We need a floor-mounted six-axis robot arm for small shops that load and unload lathes and mills. Our dealers keep losing these jobs to arms that are too big for the cell. It has to carry 6 kg (gripper and workpiece together, centre of mass up to 60 mm in front of the tool face and 50 mm off centre) and reach 997 mm from the base's turning axis to the wrist centre. I want at least 180°/s on the three big axes, 360°/s on the wrist axes, 300° of turn at the base, and the same spot hit again within 0.1 mm. Keep it under 135 kg so a shop crane can set it down.

It bolts to our standard stand, four M16 on a 260 mm square, and takes tools made to ISO 9409-1-40-4-M6. Power comes from our existing cabinet: 200 V three-phase, 1.5 kVA. Customers also want compressed air at 5 bar and a dozen signal lines brought up to the upper arm. Expect coolant mist and chips, but no hosing down. The arm mustn't drop when the power fails, and it must still know its position after half a year unplugged. Dealers do the repairs, so they have to be able to change any motor on site with hand tools.

We'll build about 300 a year. The arm should cost us no more than $12,000 to make, so that a dealer can offer it with the cabinet at around $30,000. We're a machine shop that works with a jobbing foundry. There's no money for permanent moulds at this volume, and our boring head stops at just over 100 mm.

# The design

**What each axis has to hold**

The worst static case is the arm stretched out level. I estimate 10 kg for the lower arm, 15 kg for the elbow casing, 9 kg for the forearm and 1.5 kg for the wrist, drives included. With levers of 0.15, 0.40, 0.70 and 0.87 m, and the 6 kg load at 1.0 m, the shoulder (L) holds about 207 N m. The elbow (U) holds about 98 N m in the same way.

The load's centre lies √(155² + 50²) = 163 mm from the bend axis (B), which makes 9.6 N m, or about 10.3 N m with the wrist's own weight. The last axis (T) sees 59 N × 0.05 m = 2.9 N m.

The hard case is a jam. At full reach the base drive's peak of 1,029 N m pushes sideways with 1,030 N, and closer in the force rises.

**Where 997 mm comes from**

The shoulder stands 150 mm in front of the base axis (S), the lower arm is 305 mm long, and the wrist centre lies √(155² + 520²) = 543 mm from the elbow.

A shoulder directly above the base axis loses. The S motor stands on that axis and its top is at 204 + 110 + 43 = 357 mm, while a shoulder ring of 102 mm radius at 450 mm height comes down to 348 mm.

Equal links of 424 mm lose too. They would leave 395 mm along the forearm's axis and 173 mm beyond its root. The fork takes 92 mm of that, and the remaining 81 mm won't hold two motor windows of 63 mm each.

The 155 mm elbow offset lets the 67 mm radius barrel pass over the 76 mm radius elbow ring.

**Shoulder, elbow and base drives**

A planetary gearbox with 3 arcminutes of play would let the tool move 0.9 mm at 1 m. I use two-stage cycloidal reducers at 81:1, whose angular-contact bearings also carry the tilting load. S and L share the larger size and U has a smaller one.

Motors of 1,000, 1,300 and 450 W give 412, 412 and 167 N m rated, and 1,029, 1,029 and 412 N m peak. At 220°/s they turn at no more than 2,970 rpm, against a top speed of 3,000.

Each motor has a spring-applied brake. At L it holds 19.6 × 80 = 1,570 N m.

**Steel screws on aluminium castings**

Friction carries the drive torque, so the screws are drawn up hard. At S and L, nine M10 at 40 kN on an 88 mm circle hold 9 × 40,000 × 0.044 × 0.15 = 2,400 N m. Seventeen M6 at 13 kN on 148 mm hold 2,450 N m between the L reducer and the lower arm. Six M10 at 30 kN hold 940 N m at the elbow.

A bare M6 head would press the lower arm with 290 MPa, against a proof stress of 165. Hardened washers 13 mm across bring that to 132 MPa. The M10 at L sit too close together for useful washers, so one steel ring lies under all nine.

**A wrist between two prongs**

A B motor in line with its reducer would stand 45 + 86 = 131 mm out to the side. Lying across the forearm behind a belt, the drive stays within 69 mm. Moving both motors back by 300 mm would save only 4 N m at the shoulder, and would need nested shafts where the cables run.

So two 100 W motors lie crosswise. One drives B through a belt and an 80:1 strain wave unit. The other drives T through a belt, a shaft on the B axis, mitre gears and a 50:1 unit. A third 100 W motor, on the forearm's own axis (R), drives an 80:1 unit. Rated torques are 17, 15 and 7 N m at R, B and T.

The belts have 110 and 76 teeth of 5 mm pitch. With 20-tooth pulleys this sets the motors 225 and 140 mm behind the wrist axis.

**Castings, plate and bar at 300 a year**

Most links need closed rooms for wires and gears. Sand cores make those without a permanent mould, which suits the cost limit. The base is grey iron, since it doesn't move. The carried castings are aluminium A356, with the load-bearing ones heat-treated to T6. They come to roughly 25 kg; iron is 2.7 times as dense and would add about 40 kg, which breaks the 135 kg limit.

Reducer and motor seats of 104 to 136 mm, and the head's 166 mm one for the S motor's base, are beyond the boring head, so they are finish-milled and gauged one by one. The R bearing is 100 mm across, so its seat can still be bored in line with the reducer's. The forearm's two wrist seats are bored in line as well.

Sheet covers, plates and brackets are laser-cut. Shafts, sleeves and flanges are turned, with bearing seats ground. The base stop is a 20 mm steel pin in a urethane bush. At peak torque it takes 1,029 / 0.162 = 6.4 kN about 27 mm from its boss, or 220 MPa, which C45 bears elastically.

**Wires through turning joints**

A hollow base axis would push the S motor aside and add a gear stage. Instead the harness rolls in a loop in a 50 mm wide well round the reducer's pedestal, on plastic liners. The head turns 3 mm above the well's rim, so a rubber lip glued to the rim closes the gap. The harness then runs outside the shoulder and elbow in sleeves tied to steel saddles. Its 34 mm sleeve alone would leave 70% of the head's 52 by 58 mm duct open, so a slit rubber grommet fills the duct round it. At R, the wrist wires coil round the shaft like a clock spring and enter its 20 mm bore.

Sixteen user lines and a 6 mm air hose end at the casing's side cover. A 2.6 Ah pack feeds six encoders at 40 µA each: 2.6 / 0.00024 = 10,800 hours. A second socket takes the fresh pack before the old one is pulled.

**Building and mending**

The S reducer and harness loop go into the open base first, then the head comes down on them. The casing and forearm are built on the bench. The wrist is held on both bearings before the B unit is screwed tight, so the bearings' and spigots' play can take up the 0.028 mm that the seats may be off.

Wrist motors come out sideways under the belt covers, and the R motor comes out under the rear cover. The S motor lifts out once the top cover is off.

**Check against the brief**

- Payload: static moments are met on every axis (207 of 412 N m at L, 98 of 167 at U, 10.3 of 17 at R, 10.3 of 15 at B, 2.9 of 7 at T). Accelerations are to be tested.
- Reach: met, 997 mm.
- Speed: met, 220°/s on the big axes and 410 to 610°/s at the wrist. Rated torque lasts only up to the motors' rated speed, so full-speed moves must be short.
- Base turn: met, 340°.
- Repeatability of 0.1 mm: to be tested.
- Mass: about 120 kg by estimate, to be weighed.
- Stand and tool face: met, with M16 holes on a 260 mm square and four M6 on a 40 mm circle.
- Supply: 200 V is met. The motors' ratings add up to 3,050 W, so staying within 1.5 kVA depends on the duty: the mean over a loading cycle has to be worked out, then tested.
- Air and signals: met, with 16 lines.
- Power failure: met while the belts are whole. Each axis has a brake (1,570 N m for 207 at L, 364 for 98 at U, 26 for 10.3 at R and B, 16 for 2.9 at T), but those of B and T sit behind belts, so a broken belt frees the axis. A closing brake of 0.32 N m pulls its belt with only 0.32 / 0.016 = 20 N, and the manual has both belts checked every six months and changed every two years.
- Position memory: met, about 450 days.
- Coolant mist and chips: missed. Gear rooms and arm covers are sealed, and so are the mouth of the head's duct and the gap over the base's well, but the head's wiring room is open round the S motor. The top cover ends 40 mm behind the base axis, so coolant and chips can run past the motor into the room. A rubber collar must close it. Its support between the head's cheeks, its fit on the motor's fins and its way off under the L motor's cables have to be worked out. The top cover, side guard, connector plate and battery lid have no gaskets yet and must get them. All the seals and the motor's heat are then to be tested.
- Motor changes on site: every motor is reached with hand tools; to be tried on the first arm. Every axis but S can drop once its motor is off, so the manual has the load taken off and the arm and wrist slung or blocked up first.
- Cost: not costed. The L reducer and the three strain wave units are special versions, which is the main risk. The arm must be costed against the $12,000 before release.

Known weak spots:

- Counted as a plain cantilever, the forearm's left prong reaches its proof stress if the tool jams within about half the reach. The controller cuts the torque of S and L as the tool comes in, so that a jam never exceeds 1,030 N. L is cut even at full reach, to 1,030 × 0.85 − 207 = 668 N m, since the arm's weight helps it press down and its peak would push with (1,029 + 207) / 0.85 = 1,450 N. These limits are set before the first arm runs.
- The aluminium right round the L carrier's screws is loaded to about 180 MPa, a little over its proof stress. The preload there must come down to 33 kN, which gives about 150 MPa and still holds 1,960 N m.
- The wrist cables bend at about their permitted radius. Their life in the coil at R has to be settled with their maker and tested.
- R, B and T have no hard stops, and only the controller keeps the casing off the turning head. The cabinet must watch these limits by safety-rated functions, or stops must be added; whether it can is still to be asked.
- A full-speed crash bends the base's stop pin, which is then replaced.

Open points, not yet in the model that follows:

- Release waits for the collar round the S motor, the gaskets of the head and base and the lower preload at L.

design.py (build123d, millimetres) builds the pieces and their assembly, and ends with product, the parts list, where each made piece names the folder of its shop programs. Its other words: bodies: what moves as one, the first standing still; joins: how the copies of a body hold; joints: a tree, each at 0 in the pose drawn; couples: gears, screws, belts and cables; order: each copy with the way it comes from, and how far; show: about six seconds of the product at work; stands: false if it is held, hung or bolted down; mounted: what a wall, door or bench holds; yearly: how many are made in a year; spec: the ratings, loads, sizes and flows of such a product; drives: what moves each axis; tools: tool points with their payload; harnesses: wires and cables with their ends, holds and runs, cut to length; tolerances: datums, sizes and fits that matter, by piece. Part 1 of 4:

FILE: design.py
"""Six-axis industrial robot arm, short-arm version: 6 kg payload, 997 mm reach. Axes S, L, U, R, B and T."""
import math
from collections import namedtuple
from functools import cache

from build123d import *


# ---------------------------------------------------------------- axes and pose
SHOULDER_X, SHOULDER_Z = 150, 450
LOWER_ARM = 305
ELBOW_OFFSET = 155
UPPER_ARM = 520
WRIST_LENGTH = 95
S_POSE, L_POSE, U_POSE, B_POSE = 37, -43, -29.5, -3
TRAVEL = {"S": (-170, 170), "L": (-80, 133), "U": (-80, 150), "R": (-180, 180), "B": (-45, 225), "T": (-360, 360)}  # U against the lower arm
# The controller also keeps the upper arm between -130 and +165 degrees against the horizon, so that the casing clears the turning head.
RATIO = {"S": 81, "L": 81, "U": 81, "R": 80, "B": 80, "T": 50}

BASE = Rot(0, 0, -S_POSE)  # x forward
HEAD = Location()
ARM = Pos(SHOULDER_X, 0, SHOULDER_Z) * Rot(0, L_POSE, 0)  # z from L to U
UPPER = ARM * Pos(0, 0, LOWER_ARM) * Rot(0, -U_POSE, 0) * Pos(0, 0, ELBOW_OFFSET)  # x along R
FORK = UPPER * Pos(UPPER_ARM, 0, 0)
WRIST = FORK * Rot(0, -B_POSE, 0)  # y along B, z along T
SHOULDER, ARM_END, ELBOW, BEND = (SHOULDER_X, SHOULDER_Z), (0, LOWER_ARM), (0, -ELBOW_OFFSET), (UPPER_ARM, 0)

# ---------------------------------------------------------------- general sizes
DRAFT = 1.5
LEAD_IN = 0.5
RING_LEAD = (2, 30)  # depth and angle of the lead-in where an O-ring enters
GASKET_T, GASKET_SET = 1, 0.8  # of the covers' gaskets, as cut and as squeezed
PLAY = 0.04  # off the diameter of a spigot
CLOSE = 0.02  # the same, for the pilots that centre a motor on its cycloidal reducer
PRESS = 0.01  # of a bearing's tight ring, and the play of its sliding ring; half of it on miniature bearings
DOWEL, SMALL_DOWEL = (6, 12), (4, 10)  # ISO 2338, half in each piece
CLOCKING = DOWEL[0] + 0.2  # where a large pilot centres and friction carries the torque, the dowel only clocks, and its hole has room
PITCH = {3: 0.5, 4: 0.7, 5: 0.8, 6: 1, 8: 1.25, 10: 1.5, 12: 1.75, 16: 2}
TAP_DRILL = {3: 2.5, 4: 3.3, 5: 4.2, 6: 5, 8: 6.8, 10: 8.5, 12: 10.2}
CLEARANCE = {3: 3.4, 4: 4.5, 5: 5.5, 6: 6.6, 8: 9, 10: 11, 16: 18}
CAP_HEAD = {3: (5.5, 2.5), 4: (7, 3), 5: (8.5, 4), 6: (10, 5), 8: (13, 6), 10: (16, 8)}  # ISO 4762: head, key
COUNTERBORE = {3: 6, 4: 8, 5: 10, 6: 11, 10: 18}
L_WASHER, U_WASHER = (6.4, 13, 2), (10.5, 20, 3)  # hardened, where the reducers' screws bear on the lower arm: bore, outside, thickness
STUD_WASHER, FOOT_WASHER = (5.3, 10, 0.6), (8.4, 15, 0.8)  # DIN 6798 A, at the earth screws

# ---------------------------------------------------------------- drives
Cycloid = namedtuple("Cycloid", "body flange flange_from flange_to circle near far")
RV42 = Cycloid(body=136, flange=159, flange_from=22, flange_to=42, circle=148, near=118, far=104)
RV20 = Cycloid(body=124, flange=145, flange_from=20, flange_to=40, circle=135, near=104, far=104)
RV_LENGTH = 65
RV_STAND = 32  # from the motor's flange to the reducer
CARRIER_CIRCLE, CARRIER_ANGLES, CARRIER_DOWEL = 88, [a + b for a in (60, 180, 300) for b in (-22.5, 0, 22.5)], 240
L_CASE_ANGLES = [s * a for a in (12, 64, 76, 88, 100, 112, 135, 157) for s in (1, -1)] + [180]
U_OUT_CIRCLE, U_OUT_ANGLES = 70, [a + b for a in (0, 180) for b in (-34, 0, 34)]
BIG_FRAME, BIG_PILOT, BIG_CIRCLE, BIG_SHAFT = 130, 110, 145, 19
MOTOR_LENGTH = {"S": 110, "L": 126, "U": 90}
MOTOR_RECESS = 18
INPUT_SEAL = (35, 50, 8)

Wave = namedtuple("Wave", "output body flange length thick spigot circle screw cup cup_circle cup_screw")
WAVE17 = Wave(output=46, body=56, flange=70, length=26, thick=6, spigot=50, circle=63, screw=3, cup=36, cup_circle=24, cup_screw=5)
WAVE20 = Wave(output=53, body=63, flange=79, length=28, thick=7, spigot=58, circle=71, screw=4, cup=42, cup_circle=24, cup_screw=5)
WAVE_BORE, WAVE_FLOOR = 11, 8
PILOT_SHOULDER, PILOT_STEP = 9, 3  # bore and length of the shoulder in the B cup's floor, on which the 685 bearing stands
T_OUTPUT_CIRCLE, T_DOWEL_SPOT = 17, (0, -17)
SHAFT_SEAL, B_SEAL = (10, 16, 4), (30, 37, 4)
THIN_CORD, THIN_GROOVE, OUTPUT_RING = 1.5, (1.15, 2), 32  # the wrist's O-rings; their groove's depth and width; the bore of the smallest
SMALL_FRAME, SMALL_PILOT, SMALL_CIRCLE, SMALL_SHAFT, SMALL_LENGTH = 40, 30, 46, 8, 86
SMALL_SHOULDER = 6  # from the motor's flange to its shaft's shoulder
KEY, KEY_LENGTH, KEY_DEPTH = 2, 6, 1.2  # DIN 6885 A 2x2x6
PULLEY_TEETH, BELT_WIDTH = 20, 6  # HTD 5M
PULLEY_D, PULLEY_LENGTH, PULLEY_RIM = 30.7, 8.5, 1
GROOVE_W, GROOVE_DEPTH = 3.2, 2.2
MITRE_TEETH, MITRE_MODULE, MITRE_FACE, MITRE_BACK = 20, 1, 5, 20

# ---------------------------------------------------------------- base
FOOT, FOOT_T, ANCHOR_SQUARE = 296, 17, 260
DRUM_R, DRUM_TOP_R, DRUM_INSIDE_R, DRUM_TOP = 147.5, 144, 135, 179
PEDESTAL_R, PEDESTAL_TOP, HOLLOW_TOP = 85, 130, 92
BOX_REAR, BOX_FRONT, BOX_HALF, BOX_TOP = -245, -148, 140, 136
STOP_LUG_ANGLE, STOP_LUG_TIP, STOP_LUG_TOP = 45, 172, 164
STOP_PIN, STOP_BUSH = 20, 30  # steel pin and urethane bush of the S and U stops
LINER_T = 1
PLATE_T = 4

# ---------------------------------------------------------------- turning head
TABLE_R, TABLE_Z, TABLE_TOP = 177, 182, 200
S_MOTOR_Z = 204
HUB_FLANGE, HUB_PILOT, HUB_PLAY, HUB_STEP, HUB_CIRCLE = 198, 166, 0.15, 194, 182
RING_R, RING_NEAR, L_MOTOR_Y = 102, -56, 2
DECK_Z, DECK_R, SIDE_Y, SHEET = 258, 218, -170, 2
DUCT_FLOOR, DUCT_ANGLE, DUCT_MOUTH = -112, 48, (49, 304)
GUARD_FOLD_X, GUARD_FOLD, GUARD_WING = -80, 20, 84

# ---------------------------------------------------------------- lower arm
ARM_BACK, ARM_FACE, ARM_FRONT = -62, -105, -169
ARM_L_R, ARM_U_R, ARM_WAIST, CHANNEL = 88, 76, 44, 28
GUARD_T = 3

# ---------------------------------------------------------------- casing
CASING_R, CASING_REAR, CASING_NOSE = 67, 55, 190
U_RING_R, U_SEAT_Y, U_MOTOR_Y = 76, -48, 4
SIDE_BOX_Y, SIDE_COVER_T, PAD_Z = -92, 5, 72
BOX_RIM_Y = SIDE_BOX_Y + GASKET_SET
COVER_END, COVER_R, COVER_WALL = -64, 57, 4
R_CASE_X = 56  # the R unit's seat
R_BEARING, R_SEAL = (70, 100, 16), (70, 85, 8)
RETAINER_END, R_FLANGE_X, FORE_ROOT = 209, 210, 222
COLLAR_AT, COLLAR_WAY, COLLAR_BORE = (110, -94, -24), (0.56, 0.74, 0.37), 44
COLLAR_END, COLLAR_RIB, HOOD = 16, (47, 8, 12), 16  # the rib of the sleeve's cuff: across, from, to
LOWER_SLEEVE, UPPER_SLEEVE, CUFF_BORE = 33, 39, 40.5  # bores
U_PIN_DEPTH, U_BUSH = 32, 16

# ---------------------------------------------------------------- forearm and wrist
FORE_FLANGE_R, FORE_FLANGE_END = 68, 235
FORE_HALF, FORE_SIDE, FORK_X = 46, 47, 428
FORE_INSIDE, FORK_GAP, LEFT_BOSS, RIGHT_BOSS = 39, 39, 31, 35
BELT_COVER, BELT_COVER_EDGE, BELT_COVER_WALL = 21, 17, 3.5
WRIST_MOTOR_X = {"B": 295, "T": 380}  # belts of 550 and 380 mm
B_OUTPUT_Y, T_CASE_Z = 19, -54.5
SLEEVE_NOSE, SLEEVE_FLANGE, SLEEVE_END, SLEEVE_D, SLEEVE_CIRCLE = 20.5, 44, 51.5, 30, 37
SHIM = 0.5  # picked from 0.3 to 0.7 to set the mitre gears' backlash
SEAL_Y = SLEEVE_END - SHAFT_SEAL[2]
OUTER_BEARING = SEAL_Y - 5
CAP_BEARING, SNAP_RING = OUTER_BEARING - 2, (13, 16.5, 1.2)  # at B a snap ring SB 16 lies between bearing and seal
PULLEY_Y = FORE_SIDE + SMALL_SHOULDER
WRIST_BARREL_R, WRIST_HEAD_R, T_CAP_END = 30, 36, -88
TOOL_D, TOOL_CIRCLE, TOOL_BORE = 50, 40, 25  # ISO 9409-1-40-4-M6

# ---------------------------------------------------------------- helpers
PLANES = {"X": Plane.YZ, "Y": Plane.XZ, "Z": Plane.XY}
WAYS = {s + a: Vector(*[(s == "+" or -1) * (a == b) for b in "XYZ"]) for s in "+-" for a in "XYZ"}
CUT = Mode.SUBTRACT


def point(axis, level, spot=(0, 0)):
    """The point at that level along the axis; spot gives the other two coordinates in the order x, y, z."""
    rest = list(spot)
    rest.insert("XYZ".index(axis[-1]), level)
    return Vector(*rest)


def polar(r, angle, centre=(0, 0)):
    return centre[0] + r * math.cos(math.radians(angle)), centre[1] + r * math.sin(math.radians(angle))


def ring(d, angles, centre=(0, 0), first=0):
    """Spots on a bolt circle: at the angles listed, or so many evenly spaced."""
    angles = [360 * k / angles for k in range(angles)] if isinstance(angles, int) else angles
    return [polar(d / 2, first + a, centre) for a in angles]


def grid(firsts, seconds):
    return [(a, b) for a in firsts for b in seconds]


def outline(*corners):
    """A sketch through corners (a, b) or (a, b, radius)."""
    spots = [c[:2] for c in corners]
    turn = sum(p[0] * q[1] - q[0] * p[1] for p, q in zip(spots, spots[1:] + spots[:1]))
    with BuildSketch() as sketch:
        Polygon(*(spots if turn > 0 else spots[::-1]), align=None)
        for a, b, radius in [c for c in corners if len(c) == 3]:
            fillet(sketch.vertices().sort_by_distance((a, b, 0))[0], radius)
    return sketch.sketch


def oblong(a0, a1, b0, b1, radius=0):
    return outline(*[(a, b, radius)[:3 if radius else 2] for a, b in ((a0, b0), (a1, b0), (a1, b1), (a0, b1))])


def discs(d, *spots):
    with BuildSketch() as sketch:
        with Locations(*(spots or [(0, 0)])):
            Circle(d / 2)
    return sketch.sketch


def merged(*sketches, less=()):
    with BuildSketch() as sketch:
        for one in sketches:
            add(one)
        for one in less:
            add(one, mode=CUT)
    return sketch.sketch


def laid(sketch, axis, level):
    return Pos(point(axis, level)) * (PLANES[axis] * sketch)


def slab(sketch, axis, start, end, taper=0, edge=0, heel=0, blend=0, mode=Mode.ADD):
    """Extrudes a sketch between two levels; edge rounds the far rim, heel the near one, and blend the corner with what it stands on."""
    way = WAYS[("+" if end > start else "-") + axis]
    with BuildPart() as one:
        extrude(laid(sketch, axis, start), abs(end - start), dir=way,
                taper=taper) if not taper or way == PLANES[axis].z_dir else extrude([-f for f in laid(sketch, axis, start).faces()], abs(end - start), taper=taper)
        for radius, k in ((edge, -1), (heel, 0)):
            if radius:
                fillet(one.edges().group_by(Axis((0, 0, 0), way))[k], radius)
    add(one.part, mode=mode)
    if blend:
        fillet(edges(Select.NEW), blend)


def turned(corners, axis="Z", centre=(0, 0), mode=Mode.ADD):
    """Revolves a section of (radius, level) corners."""
    across = Vector(0, 0, -1) if axis != "Z" else Vector(-1, 0, 0)
    plane = Plane(point(axis, 0, centre), x_dir=across, z_dir=across.cross(WAYS["+" + axis]))
    revolve(plane * outline(*corners), Axis(plane.origin, WAYS["+" + axis]), mode=mode)


def tube(bore, outside, start, end, axis="Z", centre=(0, 0), mode=Mode.ADD):
    turned([(bore / 2, start), (outside / 2, start), (outside / 2, end), (bore / 2, end)], axis, centre, mode)


# Machined holes and seats. way: out of the face; level: of the face; d and depth; sink and wide: of the counterbore; lead: depth and angle.
Holes = namedtuple("Holes", "kind way level spots d depth size sink drilled wide lead", defaults=(0, 0, 0, 0, None))


def tapped(way, level, spots, size, depth, through=False):
    return Holes("tap", way, level, spots, size, depth, size, drilled=0 if through else depth + 3 * PITCH[size])


def passage(way, level, spot, size, length):
    """A drilled way for grease, with its mouth tapped for a plug."""
    return tapped(way, level, [spot], size, size + 3)._replace(drilled=length)


def narrowed(mouth, d, length):
    """A finer hole that goes on from the end of a passage."""
    return Holes("drill", mouth.way, mouth.level - mouth.drilled * WAYS[mouth.way].dot(Vector(1, 1, 1)), mouth.spots, d, length)


def clear(way, level, spots, size, depth, sink=0, wide=0):
    return Holes("drill", way, level, spots, CLEARANCE[size], depth, size, sink, wide=wide or COUNTERBORE.get(size))


def spot_faced(way, level, spots, d, depth):
    return Holes("spot", way, level, spots, d, depth)


def reamed(way, level, spots, d, depth, through=False):
    return Holes("ream", way, level, spots, d, depth, drilled=0 if through else depth + 1)


def dowelled(way, level, spot, size=DOWEL):
    return reamed(way, level, [spot], size[0], size[1] / 2 + 0.5)


def seat(way, level, d, depth, centre=(0, 0), lead=(LEAD_IN, 45)):
    """A seat of H7 with a lead-in."""
    return Holes("seat", way, level, [centre], d, depth, lead=lead)


def recess(way, level, d, depth, centre=(0, 0)):
    return Holes("recess", way, level, [centre], d, depth)


def mouths(holes, down=0):
    """A location at each hole, so far under the face, with z out of it."""
    way = WAYS[holes.way]
    return [Plane(point(holes.way, holes.level, s) - way * down, z_dir=way).location for s in holes.spots]


def machine(*groups, frame=Location()):
    for h in groups:
        r = h.d / 2
        section = [(r + h.lead[0] * math.tan(math.radians(h.lead[1])), 0), (r, -h.lead[0])] if h.lead else [(r, 0)]
        if h.sink:
            section = [(h.wide / 2, 0), (h.wide / 2, -h.sink), (r, -h.sink)]
        section.append((r, -h.depth))
        if h.drilled:
            core = TAP_DRILL[h.size] / 2 if h.kind == "tap" else r - 0.1
            section += [(core, -h.depth), (core, -h.drilled)]
        with BuildPart(mode=Mode.PRIVATE) as cutter:
            turned([(0, 0), *section, (0, section[-1][1])])
        add([frame * place * cutter.part for place in mouths(h)], mode=CUT)


def facing(way, level, spot=(0, 0), x=None):
    """A location whose z points that way, and whose x points along x."""
    return Plane(point(way, level, spot), x_dir=WAYS[x or ("+Y" if way[1] == "X" else "+X")], z_dir=WAYS[way]).location


# ---------------------------------------------------------------- base
LOOP_ANGLE = 220  # of the S loop's clip, which a key reaches through the slot in the head
S_GREASE_SPOT = (0, 106)
DRAIN_SPOTS, GUTTER = [(-112, 20), (-190, 20)], (10, 4)  # well and box drain to the rear through a gutter under the foot
S_CASE_SPOTS = ring(RV42.circle, 16)
BACK_SPOTS = grid((-127, 0, 127), (10, 124))
EARTH_SPOT = (-104, -136)
BAR_X, BAR_Z, BAR_SIZE, BAR_SCREWS = BOX_FRONT - 3, 104, (84, 10), (-35, 35)  # the earth bar lies on a machined, unpainted pad in the box
BAR_WAYS, BAR_PITCH = 8, 7
BAR_PAD = oblong(-45, 45, BAR_Z - 7, BAR_Z + 7, 4)
BASE_CUTS = {
    "anchors": clear("-Z", 0, grid(*[(-ANCHOR_SQUARE / 2, ANCHOR_SQUARE / 2)] * 2), 16, FOOT_T),
    "large pins": reamed("-Z", 0, [(130, -100), (102, 130)], 16, FOOT_T, True),
    "small pin": reamed("-Z", 0, [(-79, -138)], 12, FOOT_T, True),
    "earth": tapped("-Z", 0, [EARTH_SPOT], 8, FOOT_T, True),
    "earth face": spot_faced("+Z", FOOT_T, [EARTH_SPOT], 18, 1.5),  # left unpainted
    "clip": tapped("-Z", 0, [polar(124, LOOP_ANGLE)], 5, FOOT_T, True),
    "water drains": clear("-Z", GUTTER[1], DRAIN_SPOTS, 6, FOOT_T - GUTTER[1]),
    "reducer seat": seat("+Z", PEDESTAL_TOP, RV42.body, 26, lead=RING_LEAD),
    "reducer screws": tapped("+Z", PEDESTAL_TOP, S_CASE_SPOTS, 6, 12),
    "drain": tapped("-Z", HOLLOW_TOP, [(-30, 0), (30, 0)], 8, 15, True),
    "grease": passage("+Y", DRUM_R - 2, S_GREASE_SPOT, 8, 80),
    "earth stud": tapped("-X", BAR_X, grid(BAR_SCREWS, [BAR_Z]), 5, 11),
    "plate screws": tapped("-X", BOX_REAR, BACK_SPOTS, 5, 11),
}
BOX_WINDOW = oblong(-119, 119, 16, 118, 3)  # clear of the sockets and of their screws
GUTTER_LINE = [(BOX_REAR - 10, DRAIN_SPOTS[0][1]), DRAIN_SPOTS[0]]


@cache
def base_skin():
    with BuildPart() as part:
        slab(oblong(-FOOT / 2, FOOT / 2, -FOOT / 2, FOOT / 2, 14), "Z", 0, FOOT_T, DRAFT, edge=2)
        with BuildPart():
            turned([(0, 10), (160, 10), (160, FOOT_T), (DRUM_R - 0.5, FOOT_T, 8), (DRUM_R - 0.5, 30), (0, 30)])
            slab(oblong(-145, 145, -145, 145), "Z", 10, 30, DRAFT, mode=Mode.INTERSECT)
        turned([(0, 10), (DRUM_R, 10), (DRUM_TOP_R, DRUM_TOP), (0, DRUM_TOP)])
        side = [(BOX_REAR - 6, BOX_HALF + 2), (-181, BOX_HALF + 2, 8), (-160, 98, 10), (-90, 98)]
        slab(outline(*side, *[(c[0], -c[1], *c[2:]) for c in side[::-1]]), "Z", 0, BOX_TOP, 1, edge=4)
        slab(oblong(BOX_REAR - 20, BOX_REAR, -200, 200), "Z", 0, 200, mode=CUT)
        slab(Rot(0, 0, STOP_LUG_ANGLE) * oblong(135, STOP_LUG_TIP, -11, 11, 3), "Z", 134, STOP_LUG_TOP, DRAFT, blend=8)
    return part.part


@cache
def base_rooms():
    """The well in which the harness rolls, with the connector box; and the hollow under the pedestal"""
    with BuildPart() as well:
        turned([(PEDESTAL_R, FOOT_T, 4), (DRUM_INSIDE_R, FOOT_T, 4), (DRUM_INSIDE_R, 210), (0, 210), (0, PEDESTAL_TOP), (PEDESTAL_R, PEDESTAL_TOP)])
        side = [(BOX_REAR + 16, BOX_HALF - 9, 5), (-187, BOX_HALF - 9, 5), (-166, 88, 12), (BOX_FRONT, 88, 5)]
        slab(outline(*side, *[(c[0], -c[1], *c[2:]) for c in side[::-1]]), "Z", 10, BOX_TOP - 9, edge=4, heel=4)
        slab(BOX_WINDOW, "X", BOX_REAR - 30, BOX_REAR + 22)
        slab(oblong(-20, 62, FOOT_T + 5, 80, 12), "X", -160, -105)
        slab(BAR_PAD, "X", BOX_FRONT, BAR_X, mode=CUT)
        slab(discs(22, S_GREASE_SPOT), "Y", PEDESTAL_R - 5, DRUM_R, mode=CUT)  # a bridge carries the grease inlet across
    with BuildPart() as hollow:
        turned([(0, -10), (74, -10), (70, HOLLOW_TOP, 12), (0, HOLLOW_TOP)])
    return well.part, hollow.part


def hollowed(skin, rooms, cuts):
    with BuildPart() as part:
        add(skin)
        for room in rooms:
            add(room, mode=CUT)
        machine(*cuts.values())
    return part.part


def make_base():
    with BuildPart() as part:
        add(hollowed(base_skin(), base_rooms(), BASE_CUTS))
        with BuildSketch():
            SlotCenterPoint(*GUTTER_LINE, GUTTER[0])
        extrude(amount=GUTTER[1], mode=CUT)
    return part.part


FLOOR_LINER, WALL_LINER, LINER_NOTCH = (228, 500), (98, 442), (150, 191)  # from and to, in degrees round the well
LINER_R, LINER_Z = DRUM_INSIDE_R - LINER_T, (FOOT_T + 5, 84, DRUM_TOP - 2)  # foot, top of the notch at the window, top


def floor_liner_flat():
    """The S loop glides on it"""
    gap = outline((0, 0), polar(300, FLOOR_LINER[0]), polar(300, FLOOR_LINER[1]))
    return merged(discs(2 * DRUM_INSIDE_R - 10), less=[discs(2 * PEDESTAL_R + 10), gap])


def make_floor_liner():
    return flat_piece(floor_liner_flat(), LINER_T)


def make_wall_liner():
    """Keeps the S loop off the drum's cast skin"""
    foot, notch, top = LINER_Z
    with BuildPart() as part:
        for (start, end), high, mode in ((WALL_LINER, top, Mode.ADD), (LINER_NOTCH, notch, CUT)):
            revolve(Rot(0, 0, start) * laid(oblong(LINER_R, LINER_R + LINER_T, foot, high), "Y", 0), Axis.Z, end - start, mode=mode)
    return part.part


# ---------------------------------------------------------------- turning head
WING = Pos(GUARD_FOLD_X, SIDE_Y, 0) * Rot(0, 0, -GUARD_FOLD)  # the slanted face behind the side guard's wing
WING_END = polar(GUARD_WING + 4, 180 - GUARD_FOLD, (GUARD_FOLD_X, SIDE_Y))
DECK_FLOOR, L_CABLE_SPOT = 198, (122, 226)
DOG_SPOT, DOG_BOSS_TOP, S_BUSH = polar(162, STOP_LUG_ANGLE + 180), 216, 36
SLOT_ANGLE, BRACKET_SPOT, BRACKET_SCREWS = -8, (-113, -32), [(16, 0), (29, 0)]
BRACKET_PLACE = Rot(0, 0, SLOT_ANGLE) * facing("+Z", DECK_FLOOR, BRACKET_SPOT, "-Y")
DECK_SPOTS = [(-87, -120), (-87, -72), (-87, 146), (-124, 146), *[polar(DECK_R - 9, a) for a in (156, 175, 196, 216)]]
COVER_SLIT = (-160, -70)  # where the slit in the top cover ends
DUCT_SADDLE = polar(-71, DUCT_ANGLE, DUCT_MOUTH)
GUARD_SPOTS = [polar(35, DUCT_ANGLE + a, polar(-22, DUCT_ANGLE, DUCT_MOUTH)) for a in (90, -90)] + [(25, 205), (-70, 192), (-70, 252)]
GUARD_BOLT = (-27, 276)
WING_SPOTS = [(-74, 192), (-74, 249)]
GUARD_EDGE = [(-63, 269, 20), (4, 325, 10), (23, 327, 10), (76, 280, 14), (76, 254, 30), (36, TABLE_Z + 2, 30)]
L_CARRIER_Y = L_MOTOR_Y - RV_STAND
BUFFER_SPOT, BUFFER_X, BUFFER_H, BLOCK_Y = (-75, 342), (104, 120), 8, -88
L_GREASE = passage("+X", SHOULDER_X + RING_R, (L_CARRIER_Y + 3.8, SHOULDER_Z), 6, 35)  # to the L reducer's gear side
HEAD_CUTS = {
    "hub recess": recess("-Z", TABLE_Z, HUB_FLANGE + 2, HUB_STEP - TABLE_Z),
    "hub seat": seat("-Z", HUB_STEP, HUB_PILOT, 18),
    "hub screws": tapped("-Z", HUB_STEP, ring(HUB_CIRCLE, 12, first=15), 6, 12),
    "hub dowel": dowelled("-Z", HUB_STEP, (HUB_CIRCLE / 2, 0)),
    "limit dog holes": tapped("-Z", TABLE_Z, ring(330, (-65, -50, -35, -20, -10, 0, 10, 20, 35, 50, 65)), 10, TABLE_TOP - TABLE_Z, True),
    "dog seat": reamed("-Z", TABLE_Z, [DOG_SPOT], STOP_PIN, DOG_BOSS_TOP - TABLE_Z, True),
    "bracket screws": tapped("-Z", TABLE_Z, [tuple((BRACKET_PLACE * Pos(*s)).position)[:2] for s in BRACKET_SCREWS], 5, DECK_FLOOR - TABLE_Z, True),
    "floor clip": tapped("-Z", TABLE_Z, [(-165, -20)], 5, DECK_FLOOR - TABLE_Z, True),
    "wall clip": tapped("+Y", 100, [(10, 245)], 4, 10),
    "flange room": recess("-Y", RING_NEAR, RV42.flange + 5, 6, SHOULDER),
    "case room": recess("-Y", RING_NEAR + 6, RV42.body + 4, 15, SHOULDER),
    "carrier seat": seat("-Y", L_CARRIER_Y - 5, RV42.near, 5, SHOULDER),
    "guard screws": tapped("-Y", SIDE_Y, GUARD_SPOTS, 5, 12),
    "clamp holes": tapped("-Y", -100, [(8, 339), (41, 339)], 5, 10),
    "block holes": tapped("-Y", BLOCK_Y, grid((126, 140), [305]), 4, 8),
    "guard bolt": tapped("-Y", SIDE_Y, [GUARD_BOLT], 8, 16),
    "saddle screws": tapped("-Y", DUCT_FLOOR, [polar(s, DUCT_ANGLE + 90, DUCT_SADDLE) for s in (-9, 9)], 4, 9),
    "motor seat": seat("+Y", L_MOTOR_Y, BIG_PILOT, MOTOR_RECESS, SHOULDER),
    "seal seat": seat("+Y", L_MOTOR_Y - MOTOR_RECESS, *INPUT_SEAL[1:], SHOULDER),
    "gear way": seat("+Y", L_CARRIER_Y + 6, 42, 6, SHOULDER),  # the datum of the seats on both sides
    "carrier dowel": reamed("+Y", L_MOTOR_Y - MOTOR_RECESS, ring(CARRIER_CIRCLE, [-CARRIER_DOWEL], SHOULDER), CLOCKING, RV_STAND - MOTOR_RECESS, True),
    "grease": L_GREASE,
    "grease way": narrowed(L_GREASE, 4, 48),
    "carrier screws": clear("+Y", L_MOTOR_Y - MOTOR_RECESS, ring(CARRIER_CIRCLE, CARRIER_ANGLES, SHOULDER), 10, RV_STAND - MOTOR_RECESS),
    "motor screws": tapped("+Y", L_MOTOR_Y, ring(BIG_CIRCLE, 4, SHOULDER, 45), 8, 16),
    "cover screws": tapped("+Z", DECK_Z, DECK_SPOTS, 5, 12),
    "right eye": tapped("+Z", 357, [(-3, -87)], 8, 16),
    "left eye": tapped("+Z", 338, [(-28, 87)], 8, 16),
    "buffers": tapped("+X", BUFFER_X[1], [BUFFER_SPOT], 6, BUFFER_X[1] - BUFFER_X[0], True),
}
# The column under the shoulder ring: level, corner x, front x, near y, far y.
COLUMN = [(196, 114, 152, -99, 97), (230, 134, 160, -80, 94), (270, 160, 177, -62, 86), (320, 186, 198, -55, 56), (356, 204, 208, -53, -6)]


def column_section(z, corner, front, near, far, rear=72, wall=0):
    with BuildSketch() as sketch:
        with BuildLine():
            bow = ThreePointArc((corner - wall, near + wall), (front - wall, (near + far) / 2), (corner - wall, far - wall))
            Polyline(bow @ 1, (rear, far - wall), (rear, near + wall), bow @ 0)
        make_face()
        fillet(sketch.vertices(), 7)
    return laid(sketch.sketch, "Z", z)


@cache
def deck_plan(inset=0):
    with BuildSketch() as sketch:
        with BuildLine():
            bow = ThreePointArc(WING_END, (-DECK_R, 0), polar(DECK_R, 153))
            Polyline(bow @ 1, (-138, 104), (-134, 157), (-60, 157), (-60, SIDE_Y), (GUARD_FOLD_X, SIDE_Y), WING_END)
        make_face()
        if inset:
            offset(amount=-inset)
    return sketch.sketch


def cover_slit(wide):
    x, y = COVER_SLIT
    return merged(oblong(-DECK_R, x, y - wide / 2, y + wide / 2), discs(wide, COVER_SLIT))


@cache
def head_skin():
    with BuildPart() as part:
        turned([(0, TABLE_Z), (TABLE_R, TABLE_Z), (TABLE_R, TABLE_TOP, 3), (104, TABLE_TOP, 4), (104, 212, 4), (0, 212)])
        slab(oblong(-200, 200, -200, SIDE_Y), "Z", 150, 250, mode=CUT)
        loft([column_section(*row) for row in COLUMN])
        with BuildSketch(mode=Mode.PRIVATE) as upright:
            with BuildLine():
                bow = ThreePointArc(*[polar(RING_R, a, SHOULDER) for a in (-28, 90, 208)])
                Polyline(bow @ 1, polar(40, -62, tuple(bow @ 1)), (80, 300), polar(115, 242, tuple(bow @ 0)), bow @ 0)
            make_face()
        slab(upright.sketch, "Y", RING_NEAR, L_MOTOR_Y, edge=6, heel=6)
        slab(outline((RING_NEAR, 538), (RING_NEAR, 581, 2), (-51, 581, 2), (-30, 546), (-30, 538)),
             "X", 134, 178)  # lug on the ring; its back slopes clear of the rear cover
        slab(outline((-78, 195), (-78, 250), (-42, 292, 60), (-22, 357, 3), (16, 357, 3), (22, 346, 5), (66, 346, 14), (92, 270, 30), (92, 195)), "Y", -74, -100, edge=2)
        slab(outline((-78, 195), (-78, 250), (-46, 338, 3), (-10, 338, 3), (10, 300, 20), (90, 270, 20), (90, 195)), "Y", 74, 100, edge=2)
        slab(outline((84, 296, 6), (168, 296, 8), (168, 329, 4), (BUFFER_X[1], 329, 3), (BUFFER_X[1], 353, 3), (BUFFER_X[0], 353, 3), (BUFFER_X[0], 329, 3),
                     (84, 329, 4)), "Y", -50, BLOCK_Y, edge=2)  # L stop block
        slab(deck_plan(), "Z", TABLE_Z, DECK_Z)
        slab(outline((GUARD_FOLD_X, TABLE_Z + 2), (GUARD_FOLD_X, DECK_Z), *GUARD_EDGE), "Y", -98, SIDE_Y)  # conduit duct
        slab(outline((-70, 198), (-124, 198), (-112, 232, 8), (-70, 262)), "X", 84, 100, edge=3, heel=3)  # gusset
        slab(discs(26, (120, 252)), "Y", -60, -86, edge=5, blend=5)  # locating boss
    return part.part


@cache
def head_rooms():
    """The wiring room with its duct, and the hollow of the column"""
    with BuildPart() as wiring:
        slab(deck_plan(9) & oblong(-260, -76, -200, 200), "Z", DECK_FLOOR, 241)
        tube(0, HUB_FLANGE + 4, TABLE_Z, 212, mode=CUT)  # the hub keeps its full height round its screws
        slab((deck_plan(19) & oblong(-260, -94, -200, 200)) - cover_slit(16), "Z", 230, DECK_Z + 30)  # a tongue of the deck closes the cover's slit from below
        slab(oblong(-110, -50, -62, 70, 6), "Z", 212, DECK_Z + 30)
        along = [polar(s, DUCT_ANGLE + 90, polar(t, DUCT_ANGLE, DUCT_MOUTH)) for t, s in ((-112, -26), (20, -26), (20, 26), (-107, 26))]
        slab(outline((-100, along[0][1]), (*along[0], 60), along[1], along[2], (*along[3], 12), (-100, along[3][1])), "Y", DUCT_FLOOR, -155)
        slab(outline((-64, along[0][1], 6), (*along[0], 60), along[1], along[2], (*along[3], 12), (-64, along[3][1], 6)), "Y", -150, SIDE_Y - 20)
        slab(Rot(0, 0, SLOT_ANGLE) * oblong(-136, -104, -42, 42, 15), "Z", TABLE_Z - 20, 220)  # the harness rises here
        slab(discs(24, L_CABLE_SPOT), "X", -90, -50)  # to the L motor
        turned([(0, TABLE_Z), (25, TABLE_Z), (22, DOG_BOSS_TOP, 4), (0, DOG_BOSS_TOP)], centre=DOG_SPOT, mode=CUT)  # boss for the stop dog
    with BuildPart() as column:
        loft([column_section(z, *row[1:], rear=60, wall=13) for z, row in zip((212, 235, 270, 312), COLUMN)])
        slab(oblong(50, 200, -73, 73), "Z", 200, 330, mode=Mode.INTERSECT)
    return wiring.part, column.part


WING_HOLES = tapped("-Y", 0, WING_SPOTS, 5, 12)


def make_turning_head():
    with BuildPart() as part:
        add(hollowed(head_skin(), head_rooms(), HEAD_CUTS))
        machine(WING_HOLES, frame=WING)
    return part.part


# ---------------------------------------------------------------- lower arm
L_CASE_Y = L_CARRIER_Y - RV42.flange_to
U_OUT_Y = U_MOTOR_Y - RV_STAND - RV_LENGTH
ARM_GUARD_SPOTS = [(-35, 128), (35, 128)]
ARM_SADDLES = {"-Z": 119, "+Z": 133}  # by the way that each points
L_REAR_STOP = TRAVEL["L"][0] - 2  # where the rear lug lands flat on its buffer
L_LUG_ROOT = (-76, 14)  # where that lug's face runs into the hub, and the radius there
L_LUG_Y, U_LUG_ANGLES, ELBOW_PAD_Y, KNOB = -86, (-47, 207), -127, (0, LOWER_ARM + ARM_U_R)
U_VENT = passage("+Z", KNOB[1] + 10, (0, U_OUT_Y - 5.5), 6, 35)  # the U reducer's grease leaves by the knob
ARM_CUTS = {
    "flange room": recess("+Y", ARM_BACK, RV42.flange + 2, ARM_BACK - L_CASE_Y),
    "case seat": seat("+Y", L_CASE_Y, RV42.body, 18, lead=RING_LEAD),
    "carrier room": recess("+Y", L_CASE_Y - 18, 120, 6.5),
    "elbow face": recess("+Y", ARM_BACK + 10, 2 * ARM_U_R + 4, 24, ARM_END),
    "case room": recess("+Y", -76, RV20.body + 3, 12, ARM_END),
    "carrier seat": seat("+Y", U_OUT_Y + 5, RV20.far, 5, ARM_END),
    "case screws": clear("-Y", ARM_FACE, ring(RV42.circle, L_CASE_ANGLES, first=90), 6, L_CASE_Y - ARM_FACE, sink=9, wide=L_WASHER[1] + 0.5),
    "grease": tapped("-Y", ARM_FACE, [(22, -32), (-22, -32)], 8, 8.5, True),
    "vent well": recess("+Y", U_OUT_Y, 18, 8.5, ARM_END),
    "vent": U_VENT,
    "vent way": narrowed(U_VENT, 4, 44),
    "carrier screws": clear("-Y", ARM_FACE, ring(U_OUT_CIRCLE, U_OUT_ANGLES, ARM_END), 10, U_OUT_Y - ARM_FACE, sink=2, wide=U_WASHER[1] + 2),
    "shoulder marks": tapped("-Y", ARM_FACE, [(88, -5), (21, -80)], 4, 8),
    "lug mark": tapped("-Y", L_LUG_Y, [polar(100, 48)], 4, 8),
    "elbow mark": tapped("-Y", ELBOW_PAD_Y, [(78, LOWER_ARM)], 5, 10),
    "elbow ring": tapped("-Y", ARM_FACE - 6, ring(118, (-104, -90, -76), ARM_END), 5, 10),
    "guard screws": tapped("-Y", ARM_FRONT, ARM_GUARD_SPOTS, 5, 11),
    "saddle screws": tapped("-Y", ARM_FACE, grid((-9, 9), ARM_SADDLES.values()), 4, 9),
}


def both_sides(half):
    return outline(*half, *[(-c[0], *c[1:]) for c in half[::-1]])


def lug(centre, r0, r1, a0, a1):
    return outline(polar(r0, 90 - a0, centre), (*polar(r1, 90 - a0, centre), 3), (*polar(r1, 90 - a1, centre), 3), polar(r0, 90 - a1, centre))


def stop_lugs():
    """Outline, near y and far y of each. Their backs run on into the arm's flanks, at the elbow clear of the machined face."""
    face, (front, rear) = BUFFER_X[0] - BUFFER_H - SHOULDER_X, U_LUG_ANGLES
    root, blend = L_LUG_ROOT
    buttress = outline((face + 20, root), (face, root, blend), (face, -117, 3), (face - 24, -102, 6), (face - 55, -24), (face - 28, -24))
    shoulder = [outline(polar(80, 38), (*polar(116, 38), 3), (*polar(116, 58), 3), polar(106, 68), polar(80, 58)), Rot(0, 0, L_REAR_STOP) * buttress]
    elbow = [outline(polar(68, front, ARM_END), (*polar(100, front, ARM_END), 3), (63, 215, 6), (38, 200), (30, 244)),
             outline(polar(68, rear, ARM_END), (*polar(100, rear, ARM_END), 3), (-78, 238, 20), (-38, 200), (-30, 244))]
    return [(one, L_LUG_Y, ARM_BACK - 2) for one in shoulder] + [(one, -88, ARM_BACK + 10) for one in elbow]


@cache
def arm_skin():
    """An H section: the conduit's channel in front of the web, ribbed pockets behind it."""
    with BuildSketch() as plan:
        add(merged(discs(2 * ARM_L_R), discs(2 * ARM_U_R, ARM_END), oblong(-ARM_WAIST, ARM_WAIST, 0, LOWER_ARM)))
        fillet(plan.vertices().filter_by(lambda v: 50 < v.Y < 100), 70)
        fillet(plan.vertices().filter_by(lambda v: 220 < v.Y < 270), 220)
    with BuildSketch() as walls_plan:
        add(merged(discs(120, (0, 20)), discs(2 * ARM_U_R, ARM_END), oblong(-ARM_WAIST, ARM_WAIST, 0, LOWER_ARM)))
        fillet(walls_plan.vertices().filter_by(lambda v: 50 < v.Y < 100), 150)
        fillet(walls_plan.vertices().filter_by(lambda v: 220 < v.Y < 270), 220)
    with BuildSketch() as channel:
        add(merged(both_sides([(54, -60), (46, 30, 80), (CHANNEL - 2, 84, 60), (CHANNEL - 2, LOWER_ARM)]), discs(124, ARM_END)))
        fillet(channel.vertices().filter_by(lambda v: 220 < v.Y < 270), 200)
    with BuildPart() as walls:
        slab(walls_plan.sketch, "Y", ARM_FACE, ARM_FRONT, DRAFT)
        side = outline((-90, -30), (ARM_FACE - 9, 18, 40), (ARM_FRONT, 52, 10), (ARM_FRONT, 205, 40), (-126, 275, 80), (-124, 335, 8), (-113, 348, 8), (-113, 400),
                       (-90, 400))
        slab(side, "X", -100, 100, mode=Mode.INTERSECT)
        slab(channel.sketch, "Y", ARM_FACE, ARM_FRONT - 1, -DRAFT, mode=CUT)
    with BuildPart() as part:
        slab(plan.sketch, "Y", ARM_FACE, ARM_BACK, DRAFT, edge=4)
        add(walls.part)
        turned([(48, ARM_FACE), (49, ARM_FACE - 6, 2), (66, ARM_FACE - 6), (66, ARM_FACE)], "Y", ARM_END)
        slab(discs(28, ARM_END), "Y", ARM_FACE, ARM_FACE - 2, 10)
        for one, under, over in stop_lugs():
            slab(one, "Y", under, over, DRAFT)
        slab(lug(ARM_END, 69, 89, 81, 99), "Y", ARM_FACE, ELBOW_PAD_Y, DRAFT)  # pad for the elbow's zero mark
        slab(lug((0, 0), 76, 98, 62, 102), "Y", ARM_FACE, ARM_BACK - 8, DRAFT)  # pad for the zero mark
        slab(discs(20, KNOB), "Y", ARM_FACE, -80, DRAFT)
        slab(discs(20, KNOB), "Y", ARM_FACE, -115, DRAFT, edge=3)
        for pocket in (outline((-31, 96, 6), (31, 96, 6), (31, 146, 6), (0, 128, 6), (-31, 146, 6)),
                       outline((0, 138, 6), (31, 156, 6), (31, 172, 6), (0, 190, 6), (-31, 172, 6), (-31, 156, 6)),
                       outline((-33, 181, 6), (0, 200, 6), (33, 181, 6), (29, 220, 6), (-29, 220, 6))):
            slab(pocket, "Y", ARM_BACK, ARM_FACE + 13, 2, edge=3, mode=CUT)
    return part.part


def make_lower_arm():
    return hollowed(arm_skin(), (), ARM_CUTS)


# ---------------------------------------------------------------- casing
SIDE_BOX = (62, 166, -62, 54)
SIDE_SPOTS = [(69, 47), (159, 47), (159, -55), (69, 8)]
SIDE_OPENING = merged(oblong(71, 159, -55, 47, 6), less=[discs(15, *SIDE_SPOTS)])
REAR_SPOTS, REAR_BOSS = ring(102, (30, 150, 215, 325)), 20.5
NOSE_SPOTS = ring(118, 6, first=30)
U_STOP_SPOT = polar(90, 45, ELBOW)
R_OUTPUT_X = R_CASE_X - WAVE20.thick + WAVE20.length
CHAMBER_X, COIL_START = 70, 120  # the rear wall of the chamber, and the angle at which the wrist harness is clipped to it
U_CABLE_SPOT = (106, 17)
SHELF_Z, SHELF_SPOTS = -52, grid((-22, 22), [-43.5])  # the plug bracket's underside and screws
CASING_CUTS = {
    "case seat": seat("-Y", U_SEAT_Y, RV20.body, 22, ELBOW, RING_LEAD),
    "case screws": tapped("-Y", U_SEAT_Y, ring(RV20.circle, 16, ELBOW, 11.25), 6, 12),
    "stop seat": seat("-Y", U_SEAT_Y, STOP_PIN, U_PIN_DEPTH, U_STOP_SPOT),
    "stop screw": tapped("-Y", U_SEAT_Y + U_PIN_DEPTH, [U_STOP_SPOT], 10, U_MOTOR_Y - U_SEAT_Y - U_PIN_DEPTH, True),
    "cover screws": tapped("-Y", BOX_RIM_Y, SIDE_SPOTS, 4, 9),
    "motor seat": seat("+Y", U_MOTOR_Y, BIG_PILOT, MOTOR_RECESS, ELBOW),
    "seal seat": seat("+Y", U_MOTOR_Y - MOTOR_RECESS, *INPUT_SEAL[1:], ELBOW),
    "gear way": seat("+Y", U_MOTOR_Y - 26, 42, 4, ELBOW),  # the datum of the seats on both sides
    "motor screws": tapped("+Y", U_MOTOR_Y, ring(BIG_CIRCLE, 4, ELBOW, 45), 8, 16),
    "bearing seat": seat("+X", CASING_NOSE, R_BEARING[1] + PRESS, R_BEARING[2] + 3),  # the outer ring floats, 1 mm either way
    "shaft way": recess("+X", CASING_NOSE - 19, 92, 5),
    "nose screws": tapped("+X", CASING_NOSE, NOSE_SPOTS, 5, 12),
    "unit face": recess("-X", CASING_REAR, WAVE20.flange + 3, R_CASE_X - CASING_REAR),
    "unit seat": seat("-X", R_CASE_X, WAVE20.body, CHAMBER_X - R_CASE_X),
    "unit screws": tapped("-X", R_CASE_X, ring(WAVE20.circle, 8, first=22.5), 4, CHAMBER_X - R_CASE_X, True),
    "clip": clear("-X", CASING_REAR, [polar(48, COIL_START)], 4, CHAMBER_X - CASING_REAR),
    "plug bracket": tapped("-X", CASING_REAR, SHELF_SPOTS, 4, 8),
    "rear screws": tapped("-X", CASING_REAR, REAR_SPOTS, 4, 10),
    "grease": tapped("-Z", -ELBOW_OFFSET - U_RING_R, [(0, -31)], 8, 15, True),
    "accessory pads": tapped("+Z", PAD_Z, grid((80, 160), (-16, 16)), 6, 9),
}


@cache
def casing_skin():
    with BuildPart() as part:
        turned([(0, CASING_REAR), (CASING_R - 3, CASING_REAR, 3), (CASING_R, CASING_NOSE), (0, CASING_NOSE)], "X")
        loft([laid(oblong(*SIDE_BOX, 9), "Y", BOX_RIM_Y), laid(oblong(57, 187, -63, 58, 12), "Y", -16)])
        with BuildSketch(mode=Mode.PRIVATE) as neck:
            add(merged(discs(2 * U_RING_R, ELBOW), outline((20, -100), (CASING_REAR + 1, -78, 6), (CASING_REAR + 1, -30), (176, -30), (176, -58), (60, -168))))
            fillet(neck.vertices().sort_by_distance((U_RING_R, -ELBOW_OFFSET, 0))[0], 40)
        slab(neck.sketch, "Y", U_SEAT_Y, U_MOTOR_Y)
        slab(oblong(-66, 66, -ELBOW_OFFSET - 66, -ELBOW_OFFSET + 66, 26), "Y", U_MOTOR_Y, -22, edge=4)  # motor pad
        slab(outline((CASING_REAR + 1, -40), (CASING_REAR + 1, -76), (80, -80, 8), (84, -113, 8), (146, -113, 8), (186, -64), (186, -40)), "Y", -28, 37, edge=4, heel=4)
        slab(oblong(-33, 33, -76, -30, 8), "X", CASING_REAR, 74)
        for x0, x1 in ((58, 102), (127, 188)):
            slab(oblong(x0, x1, -26, 26, 5), "Z", 50, PAD_Z, blend=4)
        slab(oblong(177, CASING_NOSE - 1, -10, 10, 2), "Y", 5 - CASING_R, -3 - CASING_R, DRAFT, edge=1)  # pad for the R axis's zero mark
    return part.part


@cache
def casing_rooms():
    """The chamber round the R shaft, open to the side box and to the neck"""
    with BuildPart() as room:
        turned([(0, CHAMBER_X), (57, CHAMBER_X, 4), (58, 166, 4), (0, 166)], "X")
        slab(SIDE_OPENING, "Y", -28, SIDE_BOX_Y - 20)
        slab(outline((CHAMBER_X + 2, -30), (CHAMBER_X + 2, -71, 5), (88, -73, 8), (92, -105, 5), (118, -105, 5), (158, -62, 8), (158, -30)), "Y", -38, 29, edge=2, heel=4)
        slab(oblong(-22, 22, SHELF_Z - 16, SHELF_Z, 6), "X", CASING_REAR - 20, 80)  # to the R motor and the wrist harness's plugs
        slab(discs(18, U_CABLE_SPOT), "Z", -130, -95)  # to the U motor
    return (room.part,)


def make_casing():
    return hollowed(casing_skin(), casing_rooms(), CASING_CUTS)


REAR_COVER_CUTS = {"screws": clear("+X", CASING_REAR, REAR_SPOTS, 4, 17)}


def rear_chin(wall):
    return oblong(wall - 33, 33 - wall, wall - 76, -20, 12 - wall)

def rear_cup(wall=0):
    r, end = COVER_R - wall, COVER_END + wall
    turned([(0, CASING_REAR), (r, CASING_REAR), (r - 2, -12, 200), (r - 8, end, 14 - wall), (0, end)], "X")
    slab(rear_chin(wall), "X", CASING_REAR, end + 6, 1, edge=8 - wall, blend=0 if wall else 6)


@cache
def rear_cover_skin():
    with BuildPart() as part:
        rear_cup()
        for spot in REAR_SPOTS:  # flutes for the key
            angle = math.degrees(math.atan2(spot[1], spot[0]))
            slab(Rot(0, 0, angle) * outline((46, -5, 4.5), (70, -7), (70, 7), (46, 5, 4.5)), "X", CASING_REAR - 17, COVER_END - 1, -1, mode=CUT)
    return part.part


@cache
def rear_cover_rooms():
    with BuildPart() as room:
        rear_cup(COVER_WALL)
        for spot in REAR_SPOTS:
            slab(discs(REAR_BOSS, spot), "X", CASING_REAR, COVER_END, mode=CUT)
    return (room.part,)


def make_rear_cover():
    return hollowed(rear_cover_skin(), rear_cover_rooms(), REAR_COVER_CUTS)


SIDE_FACE = SIDE_BOX_Y - SIDE_COVER_T
USER_SPOT, AIR_SPOT = (98, 30), (139, 32)
USER_SCREWS = grid((-16.5, 16.5), (-16.5, 16.5))
COLLAR = Plane(COLLAR_AT, z_dir=COLLAR_WAY).location
SIDE_COVER_CUTS = {
    "screws": clear("-Y", SIDE_FACE, SIDE_SPOTS, 4, SIDE_COVER_T),
    "socket": recess("-Y", SIDE_FACE, 24, SIDE_COVER_T, USER_SPOT),
    "socket screws": tapped("-Y", SIDE_FACE, [(USER_SPOT[0] + x, USER_SPOT[1] + z) for x, z in USER_SCREWS], 3, SIDE_COVER_T, True),
    "air": tapped("-Y", SIDE_FACE, [AIR_SPOT], 10, SIDE_COVER_T, True),
}


@cache
def side_cover_skin():
    along = Pos(COLLAR_AT[0], COLLAR_AT[2]) * Rot(0, 0, math.degrees(math.atan2(COLLAR_WAY[2], COLLAR_WAY[0])))
    with BuildPart() as part:
        slab(oblong(*SIDE_BOX, 9), "Y", SIDE_BOX_Y, SIDE_FACE, DRAFT, edge=2)
        slab(along * outline((-24, -27, 3), (32, -27, 26), (32, 27, 26), (-24, 27, 3)), "Y", SIDE_FACE, SIDE_FACE - HOOD, 3, edge=2)  # hood
        slab(along * outline((16, -26, 3), (-33, -26, 25), (-33, 26, 25), (16, 26, 3)), "Y", SIDE_BOX_Y, SIDE_BOX_Y + 12, 3)
        with BuildPart():  # the collar closes all round the cuff
            extrude(COLLAR * laid(discs(COLLAR_BORE + 10), "Z", -4), COLLAR_END + 4)
            slab(oblong(*SIDE_BOX), "Y", SIDE_BOX_Y - 1, 0, mode=Mode.INTERSECT)
    return part.part


@cache
def side_cover_rooms():
    with BuildPart() as bore:
        with Locations(COLLAR):
            Cylinder(COLLAR_BORE / 2, 110)
        across, start, end = COLLAR_RIB
        extrude(COLLAR * laid(discs(across), "Z", start), end - start)
    return (bore.part,)


def make_side_cover():
    return hollowed(side_cover_skin(), side_cover_rooms(), SIDE_COVER_CUTS)


# ---------------------------------------------------------------- forearm
ROOT_SPOTS = ring(118, [a + b for a in (90, 270) for b in (-18, 0, 18)])
EDGE_SPOTS, NOSE_SPOT, HEEL_SPOTS = grid((329, 422, 492), (-41, 41)), (UPPER_ARM + 41, 0), grid([242], (-30, 30))
COVER_SPOTS = [*EDGE_SPOTS, NOSE_SPOT, *HEEL_SPOTS]
FORE_WINDOWS = [(WRIST_MOTOR_X["B"] - 28, WRIST_MOTOR_X["B"] + 35), (WRIST_MOTOR_X["T"] - 38, WRIST_MOTOR_X["T"] + 25)]  # the motors' sockets face each other
PLATE_SPOTS = grid((-18, 18), (-29, 29))
ROOT_DOWEL = (54, 0)
B_SEAT_Y = B_OUTPUT_Y + WAVE17.length - WAVE17.thick
FORE_CUTS = {
    "root seat": seat("-X", FORE_ROOT, 80, 4),
    "root screws": clear("-X", FORE_ROOT, ROOT_SPOTS, 6, FORE_FLANGE_END - FORE_ROOT),
    "root dowel": dowelled("-X", FORE_ROOT, ROOT_DOWEL),
    "cap seat": seat("+Y", FORE_SIDE, WAVE17.flange, FORE_SIDE - B_SEAT_Y, BEND),
    "unit seat": seat("+Y", B_SEAT_Y, WAVE17.body, B_SEAT_Y - LEFT_BOSS, BEND),
    "unit screws": tapped("+Y", B_SEAT_Y, ring(WAVE17.circle, 8, BEND, 22.5), 3, B_SEAT_Y - LEFT_BOSS, True),
    "left cover": tapped("+Y", FORE_SIDE, COVER_SPOTS[:4], 4, 7.5),
    "left prong": tapped("+Y", FORE_SIDE, COVER_SPOTS[4:], 4, FORE_SIDE - LEFT_BOSS, True),
    "B plate": tapped("+Y", FORE_SIDE, [(WRIST_MOTOR_X["B"] + x, z) for x, z in PLATE_SPOTS], 4, 8, True),
    "T tie": clear("+Y", FORE_SIDE, [(336, 28.5)], 4, FORE_SIDE - FORE_INSIDE),
    "sleeve recess": recess("-Y", -FORE_SIDE, 46, FORE_SIDE - SLEEVE_FLANGE, BEND),
    "sleeve seat": seat("-Y", -SLEEVE_FLANGE, SLEEVE_D, SLEEVE_FLANGE - RIGHT_BOSS, BEND),
    "sleeve screws": tapped("-Y", -SLEEVE_FLANGE, ring(SLEEVE_CIRCLE, 4, BEND, 45), 3, SLEEVE_FLANGE - RIGHT_BOSS, True),
    "right cover": tapped("-Y", -FORE_SIDE, COVER_SPOTS[:4], 4, 7.5),
    "right prong": tapped("-Y", -FORE_SIDE, COVER_SPOTS[4:], 4, FORE_SIDE - RIGHT_BOSS, True),
    "T plate": tapped("-Y", -FORE_SIDE, [(WRIST_MOTOR_X["T"] + x, z) for x, z in PLATE_SPOTS], 4, 8, True),
    "B tie": clear("-Y", -FORE_SIDE, [(301, 28.5)], 4, FORE_SIDE - FORE_INSIDE),
}


def fore_side(start, inset=0, corner=0):
    """The forearm from the side: straight, and round about the B axis."""
    half = FORE_HALF - inset
    with BuildSketch() as sketch:
        with BuildLine():
            nose = ThreePointArc((UPPER_ARM, -half), (UPPER_ARM + half, 0), (UPPER_ARM, half))
            Polyline(nose @ 1, (start, half), (start, -half), nose @ 0)
        make_face()
        if corner:
            fillet(sketch.vertices().group_by(Axis.X)[0], corner)
    return sketch.sketch


@cache
def fore_skin():
    with BuildPart() as part:
        slab(fore_side(FORE_ROOT + 5), "Y", -FORE_SIDE, FORE_SIDE)
        slab(oblong(FORK_X, 600, -FORK_GAP, FORK_GAP, 10), "Z", -60, 60, mode=CUT)
        for s, boss in ((1, LEFT_BOSS), (-1, RIGHT_BOSS)):
            turned([(0, s * boss), (44.5, s * boss, 1), (45, s * (FORK_GAP + 1)), (0, s * (FORK_GAP + 1))], "Y", BEND)
        turned([(0, FORE_ROOT), (FORE_FLANGE_R, FORE_ROOT), (FORE_FLANGE_R, FORE_FLANGE_END, 3), (0, FORE_FLANGE_END)], "X")
        for s, y in grid((1, -1), (-34, 27)):  # gussets beside the root screws
            slab(outline((230, s * 40), (230, s * 57), (248, s * 56, 6), (266, s * 40)), "Y", y, y + 7, blend=2.5)
    return part.part


@cache
def fore_rooms():
    """The room for the wrist motors, with a window on each side of each"""
    with BuildPart() as room:
        slab(oblong(-FORE_INSIDE, FORE_INSIDE, -37, 37, 4), "X", FORE_FLANGE_END, FORK_X - 12, edge=3.5)
        slab(discs(64), "X", FORE_ROOT - 20, FORE_FLANGE_END)
        for window in FORE_WINDOWS:
            slab(oblong(*window, -23, 23, 5), "Y", -FORE_SIDE - 20, FORE_SIDE + 20)
    return (room.part,)


def make_forearm():
    return hollowed(fore_skin(), fore_rooms(), FORE_CUTS)


NOTCH_FLOOR, NOTCH_W = 5, 16
NOTCHES = [[polar(out, way, spot) for out in (4, 16)] for spot, way in zip(COVER_SPOTS, [-90, 90] * 3 + [0, 180, 180])]
BELT_COVER_X = FORE_FLANGE_END + 2
BELT_ROOM_PLAN = fore_side(BELT_COVER_X + 13, 10, 12)
BELT_ROOM = BELT_COVER - BELT_COVER_WALL
BELT_COVER_CUTS = {"screws": clear("+Z", NOTCH_FLOOR, COVER_SPOTS, 4, NOTCH_FLOOR),
                   **{f"relief over the {shaft} shaft": recess("-Z", BELT_ROOM, 18, 1, (x, 0))
                      for shaft, x in {**WRIST_MOTOR_X, "wrist": UPPER_ARM}.items()}}
